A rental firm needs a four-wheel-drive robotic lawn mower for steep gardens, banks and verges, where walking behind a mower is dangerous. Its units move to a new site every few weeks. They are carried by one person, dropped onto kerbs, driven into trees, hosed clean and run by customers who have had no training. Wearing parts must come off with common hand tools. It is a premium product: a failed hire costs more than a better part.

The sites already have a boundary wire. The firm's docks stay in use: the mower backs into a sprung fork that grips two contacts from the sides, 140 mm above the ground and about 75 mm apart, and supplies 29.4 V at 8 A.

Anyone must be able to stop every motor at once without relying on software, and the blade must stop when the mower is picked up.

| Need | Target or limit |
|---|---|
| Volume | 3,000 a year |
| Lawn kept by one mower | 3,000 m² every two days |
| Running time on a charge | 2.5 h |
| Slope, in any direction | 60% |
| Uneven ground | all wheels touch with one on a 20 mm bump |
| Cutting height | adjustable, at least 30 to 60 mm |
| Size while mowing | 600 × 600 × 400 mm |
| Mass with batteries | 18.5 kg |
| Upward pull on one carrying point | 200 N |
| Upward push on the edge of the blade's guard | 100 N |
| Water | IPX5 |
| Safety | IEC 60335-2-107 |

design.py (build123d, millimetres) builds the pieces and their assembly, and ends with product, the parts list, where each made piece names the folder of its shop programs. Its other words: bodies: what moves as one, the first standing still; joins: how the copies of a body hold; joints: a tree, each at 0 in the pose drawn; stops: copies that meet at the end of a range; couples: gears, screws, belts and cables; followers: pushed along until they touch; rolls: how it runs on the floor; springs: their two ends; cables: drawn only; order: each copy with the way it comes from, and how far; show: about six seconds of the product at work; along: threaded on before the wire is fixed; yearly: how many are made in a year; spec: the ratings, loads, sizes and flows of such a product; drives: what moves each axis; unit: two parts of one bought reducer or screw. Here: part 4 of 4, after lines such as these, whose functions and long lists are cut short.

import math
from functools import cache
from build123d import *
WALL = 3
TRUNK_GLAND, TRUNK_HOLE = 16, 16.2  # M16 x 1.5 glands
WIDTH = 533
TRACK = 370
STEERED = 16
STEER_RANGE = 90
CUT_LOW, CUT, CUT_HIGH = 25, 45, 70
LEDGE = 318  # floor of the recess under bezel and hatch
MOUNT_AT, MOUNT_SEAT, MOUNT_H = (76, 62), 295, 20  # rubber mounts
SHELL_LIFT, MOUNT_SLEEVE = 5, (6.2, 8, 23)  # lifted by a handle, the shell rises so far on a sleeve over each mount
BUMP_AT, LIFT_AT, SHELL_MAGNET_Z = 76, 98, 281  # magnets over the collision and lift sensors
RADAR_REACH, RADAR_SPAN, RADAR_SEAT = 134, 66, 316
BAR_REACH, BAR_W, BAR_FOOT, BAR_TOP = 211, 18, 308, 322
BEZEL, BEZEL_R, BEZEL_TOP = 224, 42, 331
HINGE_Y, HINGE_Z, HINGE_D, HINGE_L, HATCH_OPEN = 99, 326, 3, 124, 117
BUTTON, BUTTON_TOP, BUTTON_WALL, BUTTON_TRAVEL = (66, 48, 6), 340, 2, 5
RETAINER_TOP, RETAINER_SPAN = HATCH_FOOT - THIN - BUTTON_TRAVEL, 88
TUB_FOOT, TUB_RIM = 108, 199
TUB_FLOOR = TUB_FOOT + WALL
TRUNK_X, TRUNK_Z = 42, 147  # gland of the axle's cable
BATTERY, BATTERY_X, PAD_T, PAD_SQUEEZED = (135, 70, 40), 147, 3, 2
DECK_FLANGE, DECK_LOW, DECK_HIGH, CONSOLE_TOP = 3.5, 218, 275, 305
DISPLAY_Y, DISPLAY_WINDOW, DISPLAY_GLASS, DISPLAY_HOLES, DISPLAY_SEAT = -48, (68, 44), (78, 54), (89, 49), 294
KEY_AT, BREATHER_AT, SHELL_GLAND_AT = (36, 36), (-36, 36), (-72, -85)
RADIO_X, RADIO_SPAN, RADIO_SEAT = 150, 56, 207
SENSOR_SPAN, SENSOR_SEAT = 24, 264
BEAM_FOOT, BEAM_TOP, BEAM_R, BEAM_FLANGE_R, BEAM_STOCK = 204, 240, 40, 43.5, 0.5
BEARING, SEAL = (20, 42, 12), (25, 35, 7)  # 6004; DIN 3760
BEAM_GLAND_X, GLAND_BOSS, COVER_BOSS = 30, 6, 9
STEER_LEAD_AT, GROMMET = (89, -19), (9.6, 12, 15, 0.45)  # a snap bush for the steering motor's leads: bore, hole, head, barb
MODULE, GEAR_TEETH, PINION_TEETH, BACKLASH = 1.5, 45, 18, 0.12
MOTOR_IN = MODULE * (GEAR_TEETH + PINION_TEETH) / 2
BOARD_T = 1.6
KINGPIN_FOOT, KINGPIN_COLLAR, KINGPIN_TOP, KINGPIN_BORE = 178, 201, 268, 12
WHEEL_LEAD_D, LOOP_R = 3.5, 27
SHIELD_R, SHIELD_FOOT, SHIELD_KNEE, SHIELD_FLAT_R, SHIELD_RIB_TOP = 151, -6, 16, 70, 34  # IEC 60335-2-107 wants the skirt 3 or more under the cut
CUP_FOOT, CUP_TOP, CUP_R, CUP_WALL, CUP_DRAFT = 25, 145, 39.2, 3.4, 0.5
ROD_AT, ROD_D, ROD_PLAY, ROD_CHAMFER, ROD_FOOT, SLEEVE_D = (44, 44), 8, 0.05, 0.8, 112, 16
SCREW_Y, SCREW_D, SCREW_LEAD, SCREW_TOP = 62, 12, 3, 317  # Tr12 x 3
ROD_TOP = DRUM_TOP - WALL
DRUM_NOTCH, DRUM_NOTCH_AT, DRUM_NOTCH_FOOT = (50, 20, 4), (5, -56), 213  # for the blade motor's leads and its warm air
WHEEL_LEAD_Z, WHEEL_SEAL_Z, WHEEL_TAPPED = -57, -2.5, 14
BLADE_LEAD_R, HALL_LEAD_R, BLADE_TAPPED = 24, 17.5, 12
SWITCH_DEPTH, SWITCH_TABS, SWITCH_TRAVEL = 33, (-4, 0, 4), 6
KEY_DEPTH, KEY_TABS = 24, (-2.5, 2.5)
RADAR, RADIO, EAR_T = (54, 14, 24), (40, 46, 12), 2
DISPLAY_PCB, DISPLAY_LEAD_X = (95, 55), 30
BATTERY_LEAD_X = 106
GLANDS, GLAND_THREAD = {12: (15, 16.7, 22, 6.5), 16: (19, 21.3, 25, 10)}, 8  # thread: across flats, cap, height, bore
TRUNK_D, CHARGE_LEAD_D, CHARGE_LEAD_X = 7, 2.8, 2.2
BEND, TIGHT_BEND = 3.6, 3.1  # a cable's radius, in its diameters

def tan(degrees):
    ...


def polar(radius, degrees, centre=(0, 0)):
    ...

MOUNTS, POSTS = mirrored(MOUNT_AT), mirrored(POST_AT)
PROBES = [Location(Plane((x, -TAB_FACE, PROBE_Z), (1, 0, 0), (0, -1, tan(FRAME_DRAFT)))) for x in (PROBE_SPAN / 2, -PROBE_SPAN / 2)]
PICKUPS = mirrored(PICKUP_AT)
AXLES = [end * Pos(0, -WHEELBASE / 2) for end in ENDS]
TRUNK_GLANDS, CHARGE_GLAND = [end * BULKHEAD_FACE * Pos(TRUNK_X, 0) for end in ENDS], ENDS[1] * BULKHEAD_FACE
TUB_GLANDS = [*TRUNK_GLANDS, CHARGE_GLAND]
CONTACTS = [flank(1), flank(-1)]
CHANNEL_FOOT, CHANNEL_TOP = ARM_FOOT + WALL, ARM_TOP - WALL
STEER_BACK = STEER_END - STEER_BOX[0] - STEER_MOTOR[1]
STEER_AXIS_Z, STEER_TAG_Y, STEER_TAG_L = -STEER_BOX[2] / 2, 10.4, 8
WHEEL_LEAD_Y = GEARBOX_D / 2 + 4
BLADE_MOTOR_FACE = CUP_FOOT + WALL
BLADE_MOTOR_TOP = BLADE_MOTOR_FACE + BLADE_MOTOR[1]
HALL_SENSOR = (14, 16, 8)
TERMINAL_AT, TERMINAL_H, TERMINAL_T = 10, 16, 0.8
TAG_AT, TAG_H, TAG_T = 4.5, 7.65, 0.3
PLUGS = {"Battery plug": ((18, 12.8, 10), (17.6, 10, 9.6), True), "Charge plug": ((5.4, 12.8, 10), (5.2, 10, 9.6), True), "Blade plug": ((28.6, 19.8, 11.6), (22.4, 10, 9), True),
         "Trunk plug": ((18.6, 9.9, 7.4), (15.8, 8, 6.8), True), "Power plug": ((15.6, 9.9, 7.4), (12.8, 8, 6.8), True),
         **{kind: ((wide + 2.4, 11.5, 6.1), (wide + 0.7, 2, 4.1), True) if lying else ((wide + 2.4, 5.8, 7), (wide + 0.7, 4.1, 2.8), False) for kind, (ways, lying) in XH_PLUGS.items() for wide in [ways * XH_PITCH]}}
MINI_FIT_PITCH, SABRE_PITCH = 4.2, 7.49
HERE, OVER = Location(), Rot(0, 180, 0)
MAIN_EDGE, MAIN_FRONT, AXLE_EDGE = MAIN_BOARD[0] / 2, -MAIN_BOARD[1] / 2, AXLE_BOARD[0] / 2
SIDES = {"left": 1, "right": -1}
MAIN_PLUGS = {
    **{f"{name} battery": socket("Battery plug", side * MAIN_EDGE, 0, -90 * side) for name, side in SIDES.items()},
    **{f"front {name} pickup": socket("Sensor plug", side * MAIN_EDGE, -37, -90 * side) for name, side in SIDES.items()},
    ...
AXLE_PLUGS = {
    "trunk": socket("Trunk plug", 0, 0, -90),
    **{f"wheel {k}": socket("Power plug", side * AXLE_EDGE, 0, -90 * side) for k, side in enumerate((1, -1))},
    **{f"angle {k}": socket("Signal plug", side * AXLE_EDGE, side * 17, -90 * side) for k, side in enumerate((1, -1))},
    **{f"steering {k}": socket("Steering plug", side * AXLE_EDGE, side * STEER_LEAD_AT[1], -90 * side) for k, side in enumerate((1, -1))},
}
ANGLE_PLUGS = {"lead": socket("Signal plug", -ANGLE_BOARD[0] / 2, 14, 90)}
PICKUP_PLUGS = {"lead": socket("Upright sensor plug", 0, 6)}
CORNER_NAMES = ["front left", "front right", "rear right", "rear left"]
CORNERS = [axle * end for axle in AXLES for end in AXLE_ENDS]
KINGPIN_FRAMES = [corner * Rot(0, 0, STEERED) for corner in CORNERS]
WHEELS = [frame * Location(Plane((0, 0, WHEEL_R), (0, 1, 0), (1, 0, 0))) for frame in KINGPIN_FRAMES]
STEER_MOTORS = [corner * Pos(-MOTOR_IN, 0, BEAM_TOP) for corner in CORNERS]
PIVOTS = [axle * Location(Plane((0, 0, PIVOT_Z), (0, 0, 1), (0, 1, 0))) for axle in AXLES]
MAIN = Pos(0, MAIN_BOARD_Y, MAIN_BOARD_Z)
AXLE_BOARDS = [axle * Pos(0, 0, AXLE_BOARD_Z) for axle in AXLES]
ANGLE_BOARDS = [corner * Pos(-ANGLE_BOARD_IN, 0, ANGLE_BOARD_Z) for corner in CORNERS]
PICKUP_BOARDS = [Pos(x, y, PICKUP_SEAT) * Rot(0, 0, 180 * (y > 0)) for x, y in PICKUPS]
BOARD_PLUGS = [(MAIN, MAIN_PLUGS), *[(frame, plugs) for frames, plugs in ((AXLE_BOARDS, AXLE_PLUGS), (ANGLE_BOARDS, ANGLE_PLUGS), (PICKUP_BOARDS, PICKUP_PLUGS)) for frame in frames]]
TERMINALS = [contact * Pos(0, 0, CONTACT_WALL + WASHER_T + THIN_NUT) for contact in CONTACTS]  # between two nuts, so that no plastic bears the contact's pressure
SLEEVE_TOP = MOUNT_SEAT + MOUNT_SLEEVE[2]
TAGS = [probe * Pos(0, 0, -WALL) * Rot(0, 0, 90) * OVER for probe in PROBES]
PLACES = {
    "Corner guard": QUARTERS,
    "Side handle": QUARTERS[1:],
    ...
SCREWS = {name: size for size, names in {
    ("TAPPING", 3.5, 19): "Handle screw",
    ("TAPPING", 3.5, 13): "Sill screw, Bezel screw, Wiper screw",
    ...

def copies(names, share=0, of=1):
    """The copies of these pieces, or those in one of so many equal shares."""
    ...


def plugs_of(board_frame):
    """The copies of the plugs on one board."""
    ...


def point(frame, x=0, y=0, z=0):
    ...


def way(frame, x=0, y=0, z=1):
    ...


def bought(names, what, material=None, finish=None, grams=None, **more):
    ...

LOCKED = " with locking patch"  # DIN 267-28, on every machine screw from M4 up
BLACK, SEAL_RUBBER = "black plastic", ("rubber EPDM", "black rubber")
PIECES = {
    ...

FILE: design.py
    **bought("Probe nut", "ISO4032 M3", finish="stainless steel"),
    **bought("Kingpin set screw", "ISO4026 M4x6" + LOCKED, finish="stainless steel"),
    **bought("Drive pin", "slotted spring pin ISO 8752 3 x 20, heavy duty, stainless", "stainless spring steel 301", "stainless steel", 0.66, flexible=True),
    **{name: {"bought": f"{kind} {'' if kind == 'TAPPING' else 'M'}{d}x{length}" + LOCKED * (d in (4, 5, 6)), "finish": "stainless steel"} for name, (kind, d, length) in SCREWS.items()},
}

# What moves as one

AXLE_PIECES = ("Axle beam, Pivot bush, Axle gland, Axle gland ring, Axle cord, Axle cover, Axle cover screw, Drive plate, Lead grommet, Tower screw, Plate screw, Short standoff, Tall standoff, Axle board, Axle board screw, "
               "Angle board, Angle board screw, Steering gearbox, Steering motor, Steering motor tags, Steering motor screw, Kingpin seal, Lower bearing outer ring, Upper bearing outer ring, Bearing spacer")
KNUCKLE_PIECES = ("Knuckle, Kingpin, Cable bush, Kingpin set screw, Lower bearing inner ring, Inner spacer, Upper bearing inner ring, Steering gear, Angle magnet, Kingpin circlip, "
                  "Wheel motor, Gearmotor O-ring, Gearmotor screw, Knuckle cord, Knuckle cover, Knuckle cover screw")
AXLE_BODIES = ["front axle", "chassis"]
BODIES = {
    "chassis": copies("Tub"),  # with the locked rear axle
    "shell": copies("Shell, Bumper, Corner guard, Front handle, Side handle, Bezel, Hinge rod, Handle screw, Sill screw, Bumper screw, Guard screw, Bezel screw, Catch magnet, Bump magnet, Lift magnet, "
                    "Radar, Radar screw, Rain probe, Probe tag, Probe nut"),  # in a knock it also gives a millimetre or two sideways on its rubber mounts
    "front axle": copies(AXLE_PIECES, 0, 2) + [plug for frame in (AXLE_BOARDS[0], *ANGLE_BOARDS[:2]) for plug in plugs_of(frame)],
    **{f"{name} knuckle": copies(KNUCKLE_PIECES, k, 4) for k, name in enumerate(CORNER_NAMES)},
    **{f"{name} pinion": copies("Steering pinion, Steering shaft", k, 4) for k, name in enumerate(CORNER_NAMES)},
    **{f"{name} wheel": copies("Rim, Tyre, Hub cap, Wheel shaft, Wheel washer, Wheel screw", k, 4) for k, name in enumerate(CORNER_NAMES)},
    "cutter": copies("Motor cup, Upper cup bush, Lower cup bush, Lead nut, Lead nut screw, Blade motor O-ring, Blade motor, Blade motor screw, Blade shield, Shield washer, Shield screw"),
    "blade": copies("Blade spindle, Drive pin, Blade hub, Spindle screw, Blade, Blade screw"),
    "height knob": copies("Lead screw, Height knob, Knob screw"),
    "hatch": copies("Hatch, Hatch magnet, Button retainer, Retainer screw, Button spring"),
    "stop button": copies("Stop button"),
    "stop switch plunger": copies("Stop switch plunger"),
    "service key": copies("Service key"),
}


def joins(first, second, how):
    """Each copy of the first with the copy of the second that carries it."""
    ones, others = copies(first), copies(second)
    return [[one, others[k * len(others) // len(ones)], how] for k, one in enumerate(ones)]


BOARD_COPIES = copies("Main board, Axle board, Angle board, Pickup board")

JOINS = [
    *joins("Tyre", "Rim", "overmould"),
    *joins("Hub cap", "Rim", "snap"),
    *joins("Cable bush", "Kingpin", "press"),
    *joins("Kingpin", "Knuckle", "press"),
    *joins("Lower bearing inner ring", "Kingpin", "press"),
    *joins("Upper bearing inner ring", "Kingpin", "press"),
    *joins("Kingpin circlip", "Kingpin", "snap"),
    *joins("Angle magnet", "Steering gear", "glue"),
    *joins("Steering pinion", "Steering shaft", "press"),
    *joins("Kingpin seal", "Axle beam", "press"),
    *joins("Pivot bush", "Axle beam", "press"),
    *joins("Lead grommet", "Drive plate", "snap"),
    *joins("Short standoff", "Drive plate", "press"),
    *joins("Tall standoff", "Drive plate", "press"),
    *joins("Upper cup bush, Lower cup bush", "Motor cup", "press"),
    *joins("Drive pin", "Blade spindle", "press"),
    *joins("Foot bush", "Tub", "press"),
    *joins("Head bush", "Drum", "press"),
    *joins("Lead screw seal", "Deck", "press"),
    *joins("Hatch magnet", "Hatch", "glue"),
    *joins("Catch magnet, Bump magnet, Lift magnet", "Shell", "glue"),
    *[[plug, name, "solder"] for name, (frame, _) in zip(BOARD_COPIES, BOARD_PLUGS) for plug in plugs_of(frame)],
]

UPWARD, AHEAD, ACROSS = [0, 0, 1], way(KINGPIN_FRAMES[0], 0, -1, 0), way(WHEELS[0])
ROCK = 4
JOINTS = [
    {"name": "levelling", "type": "hinge", "on": "chassis", "moves": "front axle", "at": point(PIVOTS[0]), "axis": [0, 1, 0], "range": [-ROCK, ROCK], "holds_by": "load"},  # the ground moves it
    *[{"name": f"{name} steering", "type": "hinge", "on": AXLE_BODIES[k // 2], "moves": f"{name} knuckle", "at": point(CORNERS[k], z=BEAM_TOP - BEARING[2]), "axis": UPWARD,
       "range": [-STEER_RANGE - STEERED, STEER_RANGE - STEERED]} for k, name in enumerate(CORNER_NAMES)],
    *[{"name": f"{name} pinion", "type": "hinge", "on": AXLE_BODIES[k // 2], "moves": f"{name} pinion", "at": point(STEER_MOTORS[k]), "axis": UPWARD} for k, name in enumerate(CORNER_NAMES)],
    *[{"name": f"{name} wheel", "type": "hinge", "on": f"{name} knuckle", "moves": f"{name} wheel", "at": point(WHEELS[k]), "axis": ACROSS} for k, name in enumerate(CORNER_NAMES)],
    {"name": "height knob", "type": "hinge", "on": "chassis", "moves": "height knob", "at": [0, SCREW_Y, ROD_TOP], "axis": [0, 0, -1],
     "range": [360 * (CUT_LOW - CUT) / SCREW_LEAD, 360 * (CUT_HIGH - CUT) / SCREW_LEAD], "holds_by": ["Lead screw-1", "Lead nut-1"]},
    {"name": "cutting height", "type": "slide", "on": "chassis", "moves": "cutter", "at": [*ROD_AT, CUT + CUP_TOP], "axis": UPWARD, "range": [CUT_LOW - CUT, CUT_HIGH - CUT]},
    {"name": "blade", "type": "hinge", "on": "cutter", "moves": "blade", "at": [0, 0, CUT + BLADE_MOTOR_FACE], "axis": UPWARD},
    {"name": "shell lift", "type": "slide", "on": "chassis", "moves": "shell", "at": [*MOUNT_AT, MOUNT_SEAT], "axis": UPWARD, "range": [0, SHELL_LIFT]},
    {"name": "hatch", "type": "hinge", "on": "shell", "moves": "hatch", "at": [0, HINGE_Y, HINGE_Z], "axis": [-1, 0, 0], "range": [0, HATCH_OPEN], "holds_by": "hand"},  # magnets hold it shut, its weight holds it open
    {"name": "stop button", "type": "slide", "on": "hatch", "moves": "stop button", "at": [0, 0, RETAINER_TOP], "axis": [0, 0, -1], "range": [0, BUTTON_TRAVEL]},
    {"name": "stop switch", "type": "slide", "on": "chassis", "moves": "stop switch plunger", "at": [0, 0, CONSOLE_TOP + 2], "axis": [0, 0, -1], "range": [0, SWITCH_TRAVEL]},
    {"name": "service key", "type": "hinge", "on": "chassis", "moves": "service key", "at": [*KEY_AT, CONSOLE_TOP], "axis": UPWARD, "range": [0, 90], "holds_by": ["Key switch-1", "Service key-1"]},
]

# Order of assembly

ABOVE, BELOW = (0, 0, 1), (0, 0, -1)


def put(what, towards=None, travel=30, **more):
    """A step: the copies of those pieces, or these copies, come from that way."""
    step = {"put": copies(what) if isinstance(what, str) else what, **more}
    return {**step, "from": list(towards), "travel": travel} if towards else step


def group(name, *steps):
    return {"group": name, "steps": list(steps)}


def fit(name, towards, travel):
    return put([f"@{name}"], towards, travel)


def fitted_board(name, frame):
    return group(name, put([name]), *[put([plug], way(PLACES[plug[: plug.rindex("-")]][int(plug.split("-")[-1]) - 1])) for plug in plugs_of(frame)])


def corner_groups(k):
    name, of = CORNER_NAMES[k], lambda names: copies(names, k, 4)
    out, back = way(WHEELS[k]), way(WHEELS[k], z=-1)
    return [
        group(f"{name} gearmotor", put(of("Wheel motor, Wheel shaft")), put(of("Gearmotor O-ring"), out)),
        group(f"{name} knuckle cover", put(of("Knuckle cover")), put(of("Knuckle cord"), out)),
        group(f"{name} kingpin", put(of("Kingpin")), put(of("Cable bush"), ABOVE)),
        group(f"{name} knuckle", put(of("Knuckle")), fit(f"{name} kingpin", ABOVE, 40), put(of("Kingpin set screw"), out), fit(f"{name} gearmotor", back, 100), put(of("Gearmotor screw"), out),
              fit(f"{name} knuckle cover", back, 40), put(of("Knuckle cover screw"), back)),
        group(f"{name} gear", put(of("Steering gear")), put(of("Angle magnet"), ABOVE)),
        group(f"{name} wheel", put(of("Rim")), put(of("Tyre"), in_place="poured")),  # injected over the rim
        fitted_board(of("Angle board")[0], ANGLE_BOARDS[k]),
    ]


def axle_groups(k):
    name, of = ("front", "rear")[k], lambda names: copies(names, k, 2)
    ends = (2 * k, 2 * k + 1)
    return [
        *[step for end in ends for step in corner_groups(end)],
        group(f"{name} drive plate", put(of("Drive plate")), put(of("Short standoff, Tall standoff"), BELOW), put(of("Lead grommet"), ABOVE),
              *[put(copies("Steering gearbox, Steering motor, Steering motor tags, Steering shaft", end, 4), BELOW) for end in ends], put(of("Steering motor screw"), ABOVE), put(of("Steering pinion"), ABOVE)),
        fitted_board(of("Axle board")[0], AXLE_BOARDS[k]),
        group(f"{name} axle cover", put(of("Axle cover")), put(of("Axle cord"), BELOW)),
        group(f"{name} axle", put(of("Axle beam")), *[put([bush], way(PLACES["Pivot bush"][2 * k + side])) for side, bush in enumerate(of("Pivot bush"))], put(of("Axle gland ring, Kingpin seal"), BELOW), put(of("Axle gland"), BELOW),
              *[put(copies("Lower bearing inner ring, Lower bearing outer ring", end, 4), ABOVE, 40) for end in ends],
              *[fit(f"{CORNER_NAMES[end]} knuckle", BELOW, 80) for end in ends],  # a tube backs the inner ring meanwhile, so that the balls bear no press
              put(of("Bearing spacer, Inner spacer"), ABOVE, 60), *[put(copies("Upper bearing inner ring, Upper bearing outer ring", end, 4), ABOVE, 50) for end in ends],
              fit(f"{name} drive plate", ABOVE, 70), put(of("Tower screw, Plate screw"), ABOVE), *[fit(f"{CORNER_NAMES[end]} gear", ABOVE, 40) for end in ends], put(of("Kingpin circlip"), ABOVE),
              *[fit(board_copy, ABOVE, 30) for board_copy in of("Angle board, Axle board")], put(of("Angle board screw, Axle board screw"), ABOVE),
              fit(f"{name} axle cover", ABOVE, 50), put(of("Axle cover screw"), ABOVE)),
    ]


ORDER = [
    *axle_groups(0),
    *axle_groups(1),
    group("blade motor", put("Blade motor, Blade spindle"), put("Drive pin", (1, 0, 0))),
    group("cutter", put("Motor cup"), put("Upper cup bush", ABOVE), put("Lower cup bush", BELOW), put("Blade motor O-ring", ABOVE, 130), fit("blade motor", ABOVE, 150), put("Blade motor screw", BELOW),
          put("Lead screw, Lead nut", ABOVE, 90), put("Lead nut screw", ABOVE)),
    group("drum", put("Drum"), put("Head bush", BELOW, 110)),
    fitted_board("Main board-1", MAIN),
    *[fitted_board(name, frame) for name, frame in zip(copies("Pickup board"), PICKUP_BOARDS)],
    group("deck", put("Deck"), put("Lead screw seal, Breather, Shell gland", ABOVE), put("Stop switch, Stop switch plunger", ABOVE, 40), put("Key switch, Service key", ABOVE),
          put("Stop switch nut, Console nut, Shell gland nut", BELOW, 110), put("Display gasket", BELOW, 110), put("Display", BELOW, 110), put("Radio, Bump sensor, Lift sensor", BELOW, 80),
          put("Display screw, Radio screw, Bump sensor screw, Lift sensor screw", BELOW, 110), put("Mount O-ring, Post O-ring", ABOVE), put("Lift post", ABOVE),
          *[put(copies("Mount lower plate, Mount rubber, Mount upper plate", k, 4), ABOVE) for k in range(4)],
          put("Lower mount washer, Post washer", BELOW, 80), put("Lower mount screw, Lower post screw", BELOW, 100)),
    group("hatch", put("Hatch"), put("Hatch magnet", BELOW), put("Stop button", BELOW), put("Button spring", BELOW), put("Button retainer", BELOW), put("Retainer screw", BELOW)),
    group("bezel", put("Bezel"), fit("hatch", ABOVE, 30), put("Hinge rod", (1, 0, 0), HINGE_L + BEZEL / 2)),
    group("shell", put("Shell"), put("Catch magnet, Front handle, Side handle", ABOVE, 90), put("Bump magnet, Lift magnet, Handle screw", BELOW, 110), put("Sill screw", ABOVE, 80),
          put("Rain probe", way(PROBES[0]), 15), put("Probe tag", way(TAGS[0]), 10), put("Probe nut", way(TAGS[0]), 10), put("Radar", BELOW, 110), put("Radar screw", BELOW, 110),
          put("Bumper", ABOVE, 150), put("Bumper screw", BELOW, 40), put("Corner guard", BELOW, 40), put("Guard screw", BELOW, 70), fit("bezel", ABOVE, 30), put("Bezel screw", BELOW, 130)),
    *[group(gland, put([gland]), put([ring], way(place, z=-1))) for gland, ring, place in zip(copies("Trunk gland, Charge gland"), copies("Tub gland ring"), TUB_GLANDS)],
    put("Tub"),
    *[put([f"@{gland}"], path=[way(place, z=GLAND_THREAD + 2), [0, 0, -70]]) for gland, place in zip(copies("Trunk gland, Charge gland"), TUB_GLANDS)],
    *[put([nut], path=[way(place, z=-GLAND_THREAD), [0, 0, 80]]) for nut, place in zip(copies("Trunk gland nut, Charge gland nut"), TUB_GLANDS)],
    *[put([contact], way(place, z=-1)) for contact, place in zip(copies("Charging contact"), CONTACTS)],
    *[put([copy], path=[way(place, z=slide), [0, 0, -60]]) for name, slide in (("Contact washer", 13), ("Contact thin nut", 11.5), ("Ring terminal", 8.5), ("Contact nut", TERMINAL_H))
      for copy, place in zip(copies(name), CONTACTS)],
    *[put(name, ABOVE, 100) for name in ("Cup wiper", "Wiper ring", "Wiper screw", "Guide rod, Foot bush")],
    fit("cutter", ABOVE, 160),
    fit("drum", ABOVE, 210),
    *[put(name, ABOVE, 120) for name in ("Drum screw", "Battery pad", "Battery", "Battery strap", "Strap screw")],
    *[fit(name, ABOVE, 90) for name in copies("Pickup board, Main board")],
    put("Pickup screw, Main board screw, Tub cord", ABOVE, 100),
    put("Lock spacer", ABOVE),
    *[step for k, name in enumerate(("front", "rear")) for step in (fit(f"{name} axle", ABOVE, 300), put(copies("Pivot pin", k, 2), way(PIVOTS[k], z=-1), 120), put(copies("Pivot clip", k, 2), BELOW, 90))],
    put("Lock screw", BELOW, 60),
    fit("deck", ABOVE, 130),
    put("Deck screw, Height knob", ABOVE, 90),
    put("Knob screw", ABOVE),
    put("Blade shield", BELOW, 60),
    put("Shield washer", BELOW, 40),
    put("Shield screw", BELOW, 50),
    put("Blade hub", BELOW, 40),
    put("Spindle screw", BELOW),
    put("Blade", BELOW),
    put("Blade screw", BELOW),
    *[step for k, name in enumerate(CORNER_NAMES) for step in (fit(f"{name} wheel", way(WHEELS[k]), 90), *[put(copies(piece, k, 4), way(WHEELS[k])) for piece in ("Wheel washer", "Wheel screw", "Hub cap")])],
    fit("shell", ABOVE, 180),
    *[put(name, ABOVE, 50, aside={copy: [0, 0, 100] for copy in BODIES["hatch"] + BODIES["stop button"]})
      for name in ("Mount sleeve", "Shell spring", "Upper mount washer, Lift washer", "Upper mount screw, Upper post screw")],
]

# Cables


def run(d, finish, *corners, bend=BEND):
    """A cable along straight runs between corners of (body, point), rounded at each."""
    points = [Vector(at) for _, at in corners]
    ways = [(b - a).normalized() for a, b in zip(points, points[1:])]
    through = [(corners[0][0], points[0], ways[0])]
    for (body, _), at, before, after in zip(corners[1:], points[1:], ways, ways[1:]):
        reach = bend * d * tan(before.get_angle(after) / 2)
        through += [(body, at - before * reach, before), (body, at + after * reach, after)][: 1 + (reach > 0.1)]
    through.append((corners[-1][0], points[-1], ways[-1]))
    kept = [one for one, following in zip(through, through[1:]) if (following[1] - one[1]).length > 0.5] + through[-1:]
    return {"d": d, "finish": finish, "through": [[body, [round(v, 2) for v in at], [round(v, 3) for v in heading]] for body, at, heading in kept]}


def along(body, frame, *points):
    return [(body, point(frame, *at)) for at in points]


def joined(*pieces):
    """One cable from several runs, each of which begins where the one before it ends."""
    return {**pieces[0], "through": pieces[0]["through"] + [at for piece in pieces[1:] for at in piece["through"][1:]]}


def coil(frame, *stations):
    """A run that winds about the frame's z, through stations of (body, radius, angle, height, heading, slope)."""
    return {"through": [[body, point(frame, *polar(radius, angle), z), way(frame, *polar(1, heading), slope)] for body, radius, angle, z, heading, slope in stations]}


def from_plug(body, frame, plug, straight, beside=0, above=0):
    """Where a lead leaves its plug, and a corner so far straight on."""
    header, housing, lying = PLUGS[plug[0]]
    mouth = lambda more: (beside, housing[1] + more, header[2] / 2 + above) if lying else (beside, 0, header[2] + housing[2] + more)
    return along(body, frame * plug[1], mouth(0), mouth(straight))


def main_lead(name, d, straight, *points, beside=0, above=0, finish="black rubber", bend=BEND):
    return run(d, finish, *from_plug("chassis", MAIN, MAIN_PLUGS[name], straight, beside, above), *along("chassis", HERE, *points), bend=bend)


def plug_at(name, beside=0):
    return from_plug("chassis", MAIN, MAIN_PLUGS[name], 0, beside)[0][1]


TRUNK_BEND = TIGHT_BEND * TRUNK_D


def trunk(k):
    body, axle, gland = AXLE_BODIES[k], AXLES[k], TRUNK_GLANDS[k]
    out, corner = from_plug("chassis", MAIN, MAIN_PLUGS[("front axle", "rear axle")[k]], TRUNK_BEND)
    plug, rise = from_plug(body, AXLE_BOARDS[k], AXLE_PLUGS["trunk"], BEAM_GLAND_X - PLUGS["Trunk plug"][1][1])
    return run(TRUNK_D, "black rubber", out, corner, ("chassis", (*corner[1][:2], TUB_RIM + 10)), *along("chassis", gland, (0, 0, -GLAND_THREAD - TRUNK_BEND - 3), (0, 0, GLANDS[TRUNK_GLAND][2] + 6)),
               *along(body, axle, (BEAM_GLAND_X, 0, TRUNK_Z)), rise, plug, bend=TIGHT_BEND)


def wheel_lead(k):
    """Loose cores in a braided sleeve. The bush turns them with the kingpin, and a loop over it takes up the steering by bending."""
    axle, knuckle, corner = AXLE_BODIES[k // 2], f"{CORNER_NAMES[k]} knuckle", CORNERS[k]
    channel, reach = CHANNEL_FOOT + 4, TIGHT_BEND * WHEEL_LEAD_D
    high = KINGPIN_TOP + 1 + reach
    low = high - 2 * WHEEL_LEAD_D
    start = -LOOP_R, -LOOP_R, low
    return joined(
        run(WHEEL_LEAD_D, "black fabric", *along(knuckle, WHEELS[k], (0, WHEEL_LEAD_Y, WHEEL_LEAD_Z), (0, channel, WHEEL_LEAD_Z), (0, channel, 0)), *along(knuckle, corner, (0, 0, high - reach)), bend=TIGHT_BEND),
        coil(corner, (axle, 0, 0, 0, 0, 0), (axle, reach, 270, high, 270, 0), *[(axle, LOOP_R, 225 - 45 * step, high - step * (high - low) / 7, 135 - 45 * step, -0.05 * (0 < step < 7)) for step in range(8)]),
        run(WHEEL_LEAD_D, "black fabric", *along(axle, corner, (0, *start[1:]), start), *from_plug(axle, AXLE_BOARDS[k // 2], AXLE_PLUGS[f"wheel {k % 2}"], 13)[::-1]))


def corner_cables(k):
    axle, board_frame = AXLE_BODIES[k // 2], AXLE_BOARDS[k // 2]
    tag, (hole_x, hole_y) = STEER_BACK - STEER_TAG_L, STEER_LEAD_AT
    hole = hole_x - TRACK / 2 + MOTOR_IN
    return [
        wheel_lead(k),
        run(3, "grey plastic", *from_plug(axle, board_frame, AXLE_PLUGS[f"angle {k % 2}"], 24), *from_plug(axle, ANGLE_BOARDS[k], ANGLE_PLUGS["lead"], 19)[::-1]),
        *[run(1.6, finish, *along(axle, STEER_MOTORS[k], *[(x, y, STEER_AXIS_Z) for x, y in ((tag + 1, side * STEER_TAG_Y), (tag - back, side * STEER_TAG_Y), (tag - back, hole_y - 4.5 - 1.25 * side), (hole, hole_y - 1.25 * side))]),
              *from_plug(axle, board_frame, AXLE_PLUGS[f"steering {k % 2}"], hole_x - AXLE_EDGE - 2, 1.25 * side)[::-1]) for side, back, finish in ((1, 17, "red plastic"), (-1, 6, BLACK))],
    ]


def blade_lead(name, d, radius, beside=0):
    """Round the main board's edge into the drum, then one turn of a helix down to the motor, which takes up the cutting height."""
    top, foot = DRUM_NOTCH_FOOT + 7, CUT + BLADE_MOTOR_TOP + 3.5
    x, y, _ = plug_at(name, beside)
    return joined(main_lead(name, d, 11, (x, y - 11, top), (x, DRUM_NOTCH_AT[1] + 6, top), (radius, -10, top), (radius, 0, top), beside=beside, bend=TIGHT_BEND),
                  coil(HERE, *[(body, radius, angle, z, angle + 90, slope) for body, angle, z, slope in (("chassis", 0, top, 0), ("chassis", 90, top - 8, -0.45), ("cutter", 270, foot + 8, -0.45), ("cutter", 360, foot, 0))]))


def charge_lead(k):
    side, finish = ((1, "red plastic"), (-1, BLACK))[k]
    inside, outside = (point(CHARGE_GLAND, -side * CHARGE_LEAD_X, 0, z) for z in (side * 1.7 - 20, 46))
    return main_lead("charge", CHARGE_LEAD_D, inside[1] - plug_at("charge")[1], (*inside[:2], TRUNK_Z + 30), inside, outside,
                     *[point(TERMINALS[k], TERMINAL_AT, 0, z) for z in (TERMINAL_H + 10, TERMINAL_H - 2)], above=side * MINI_FIT_PITCH / 2, finish=finish)


def sensor_lead(name, x):
    z = SENSOR_SEAT - 6
    return main_lead(name, 2.4, z - plug_at(name)[2], (x, -HALL_SENSOR[1] / 2 - 7, z), (x, -HALL_SENSOR[1] / 2, z), finish="grey plastic", bend=TIGHT_BEND)


SHELL_LEAD_Z = LEDGE - WALL - 4
CABLES = [
    *[trunk(k) for k in range(2)],
    *[cable for k in range(4) for cable in corner_cables(k)],
    *[blade_lead("blade", 2.8, BLADE_LEAD_R + 3 * step, -step * SABRE_PITCH) for step in (-1, 0, 1)],
    blade_lead("blade sensors", 3, HALL_LEAD_R),
    *[main_lead(f"{name} battery", 7, BATTERY_LEAD_X - abs(x), (side * BATTERY_LEAD_X, y, TUB_FLOOR + PAD_SQUEEZED + BATTERY[2]), bend=TIGHT_BEND)
      for name, side in SIDES.items() for x, y, _ in [plug_at(f"{name} battery")]],
    *[charge_lead(k) for k in range(2)],
    *[run(4, "grey plastic", *from_plug("chassis", MAIN, MAIN_PLUGS[name], 18), ("chassis", (math.copysign(MAIN_EDGE + 20, x), plug_at(name)[1], 200)), *from_plug("chassis", frame, PICKUP_PLUGS["lead"], 30)[::-1])
      for (x, y), frame in zip(PICKUPS, PICKUP_BOARDS) for name in [f"{'rear' if y > 0 else 'front'} {'left' if x > 0 else 'right'} pickup"]],
    *[sensor_lead(f"{name} {kind} sensor", side * x) for name, side in SIDES.items() for kind, x in (("bump", BUMP_AT), ("lift", LIFT_AT))],
    main_lead("radio", 3, 16, *[(x, plug_at("radio")[1], RADIO_SEAT - 6) for x in (MAIN_EDGE + 18, RADIO_X - RADIO[0] / 2)], finish="grey plastic"),
    main_lead("display", 3, 18, (DISPLAY_LEAD_X, DISPLAY_Y, 272), (DISPLAY_LEAD_X, DISPLAY_Y, DISPLAY_SEAT - BOARD_T - 7), finish="grey plastic"),
    *[main_lead("stop", 1.4, 15, (x, 0, 265), (x, 0, CONSOLE_TOP - SWITCH_DEPTH + 1), beside=1.25 * x, finish="yellow plastic") for x in SWITCH_TABS],
    *[main_lead("key", 1.4, 12, (KEY_AT[0] + x, KEY_AT[1], 270), (KEY_AT[0] + x, KEY_AT[1], CONSOLE_TOP - KEY_DEPTH + 1), beside=x / 2, finish="yellow plastic") for x in KEY_TABS],
    run(3.5, "black rubber", *from_plug("chassis", MAIN, MAIN_PLUGS["radar"], 4), *along("chassis", HERE, (*SHELL_GLAND_AT, plug_at("radar")[2]), (*SHELL_GLAND_AT, SHELL_LEAD_Z)),
        *along("shell", HERE, (-135, SHELL_GLAND_AT[1], 300), (-135, -112, 300), (-20, -112, 300), (-20, RADAR[1] / 2 - RADAR_REACH, 300)), bend=TIGHT_BEND),  # its loop lets the shell lift until the plug can be pulled
    *[run(1.2, BLACK, *along("shell", tag, (TAG_AT, 0, TAG_H - 1), (TAG_AT, 0, TAG_H + 4)), *along("shell", HERE, (2 * tag.position.X, -RADAR_REACH - 12, 310), (2 * tag.position.X, -RADAR_REACH - RADAR[1] / 2, 310))) for tag in TAGS],
]

product = {
    "name": "Four-wheel-drive robotic lawn mower",
    "yearly": 3000,
    "pieces": PIECES,
    "bodies": BODIES,
    "joins": JOINS,
    "joints": JOINTS,
    "stops": [
        *[{"joint": "levelling", "at": angle, "between": ["Axle beam-1", "Tub-1"]} for angle in (-ROCK, ROCK)],
        {"joint": "cutting height", "at": CUT_LOW - CUT, "between": ["Lower cup bush-1", "Tub-1"]},
        {"joint": "cutting height", "at": CUT_HIGH - CUT, "between": ["Upper cup bush-1", "Drum-1"]},
        {"joint": "shell lift", "at": 0, "between": ["Shell-1", "Mount upper plate-1"]},
        {"joint": "shell lift", "at": SHELL_LIFT, "between": ["Shell-1", "Lift washer-1"]},
        {"joint": "hatch", "at": 0, "between": ["Hatch-1", "Shell-1"]},
        {"joint": "hatch", "at": HATCH_OPEN, "between": ["Hatch-1", "Bezel-1"]},
        {"joint": "stop button", "at": 0, "between": ["Stop button-1", "Hatch-1"]},
        {"joint": "stop button", "at": BUTTON_TRAVEL, "between": ["Stop button-1", "Button retainer-1"]},
    ],
    "couples": [
        *[{"follows": f"{name} pinion", "drive": f"{name} steering", "ratio": -GEAR_TEETH / PINION_TEETH, "between": copies("Steering pinion, Steering gear", k, 4)} for k, name in enumerate(CORNER_NAMES)],
        {"follows": "cutting height", "drive": "height knob", "ratio": SCREW_LEAD / 360, "between": ["Lead nut-1", "Lead screw-1"], "unit": True},
    ],
    "followers": [{"joint": "stop switch", "between": ["Stop switch plunger-1", "Stop button-1"], "toward": -1}],
    "springs": [
        {"copy": "Button spring-1", "from": ["hatch", [0, 0, RETAINER_TOP]], "to": ["stop button", [0, 0, BUTTON_TOP - BUTTON_WALL]]},
        *[{"copy": spring, "from": ["shell", [*at, MOUNT_SEAT + WALL]], "to": ["chassis", [*at, SLEEVE_TOP]]} for spring, at in zip(copies("Shell spring"), MOUNTS)],
    ],
    "drives": [
        *[{"joint": f"{name} steering", "by": copies("Steering gearbox, Steering shaft", k, 4), "rated": 4.3, "peak": 8, "speed": 60} for k, name in enumerate(CORNER_NAMES)],
        *[{"joint": f"{name} wheel", "by": copies("Wheel motor, Wheel shaft", k, 4), "rated": 6, "peak": 15, "speed": 250} for k, name in enumerate(CORNER_NAMES)],
        {"joint": "blade", "by": ["Blade motor-1", "Blade spindle-1"], "rated": 0.5, "peak": 1.2, "speed": 18000},
    ],
    "rolls": {"along": AHEAD, "wheels": [[f"{name} wheel", f"Tyre-{k + 1}"] for k, name in enumerate(CORNER_NAMES)]},
    # Rails:
    #   battery, 25.9 V, 16 A, peak 35 A: two packs, each on its own lead and 20 A fuse; charged at 29.4 V, 8 A through the two contacts, a 10 A fuse and a diode
    #   standby, 25.9 V, 0.4 A: from battery through a 1 A fuse and the service key, which switches the whole mower off; to the relays' coils, the gate drivers and all logic
    #   drive, 25.9 V, 16 A, peak 35 A: from battery through two 40 A relays in series, whose coils the stop switch opens; the second closes once 47 ohms have charged the capacitors,
    #     and the controller reads the voltage behind each, so that a welded contact is found; standby stays on after a stop, and all windings are shorted;
    #     a rectifier of 3 A across each relay leads back to battery, so that wheels that are turned with the key off can't raise the rail over the packs' voltage
    #   logic, 5 V, 2 A and 3.3 V, 0.5 A: step-down converter and regulators, from standby
    # Loads and inputs:
    #   blade motor, 7.6 A, peak 15 A: 15 A fuse and three-phase bridge on the main board, three leads of 1.5 mm2; its Hall sensors and thermistor: six cores; shorted windings brake it
    #   each axle, 4.2 A, peak 9.9 A: 10 A fuse and a trunk of 7 x 0.5 mm2 (two drive, two ground, standby, CAN pair) to its axle board, which makes its own 12 V, 5 V and 3.3 V
    #   wheel motor, 1.5 A, peak 3.8 A, and its Hall sensors: three-phase bridge on the axle board, eight cores through the kingpin; shorted windings brake it
    #   steering motor, 0.6 A, limited to 1.14 A: H-bridge on the axle board, two wires; its angle board: four cores to the axle board
    #   four pickups, two bump sensors, two lift sensors: three cores each to the main board's controller, which opens the relays and brakes the blade when the shell rises by 2 mm
    #   radio, display, radar with rain probes: four cores each to that controller
    #   stop switch: three wires, opens both relays' coils and tells the controller; service key: two wires
    # Leads go through glands and kingpins before their crimped contacts are clicked into the plugs. Those from the deck are 150 longer than drawn, so that it lifts off before they are unplugged
    "cables": CABLES,
    "order": ORDER,
    "show": [
        {"move": {"blade": -1080, "roll": 250}, "seconds": 1.6, "steady": True},
        {"move": {f"{name} steering": -STEERED - 45 * (-1) ** (k + 1) for k, name in enumerate(CORNER_NAMES)} | {"blade": -1800}, "seconds": 1.2},
        {"move": {f"{name} steering": -STEERED - 60 for name in CORNER_NAMES} | {"blade": -2520}, "seconds": 1.2},
        {"move": {f"{name} steering": 0 for name in CORNER_NAMES} | {"stop button": BUTTON_TRAVEL}, "seconds": 1},
        {"move": {"stop button": 0}, "seconds": 0.2},
        {"move": {"hatch": 90}, "seconds": 0.8},
        {"move": {"height knob": 2400}, "seconds": 1},
    ],
    "spec": {"size": [WIDTH, WIDTH, None], "grams": 18500, "volts": 25.9, "ip": 45, "run_hours": 2.5,  # it is rated IPX5, with no first digit
             "loads": [{"on": "Side handle-1", "newtons": 200, "way": UPWARD, "at": [BAR_REACH, 0, BAR_FOOT]},
                       {"on": "Blade shield-1", "newtons": 100, "way": UPWARD, "at": [SHIELD_R - 1, 0, CUT + SHIELD_FOOT]}]},
}
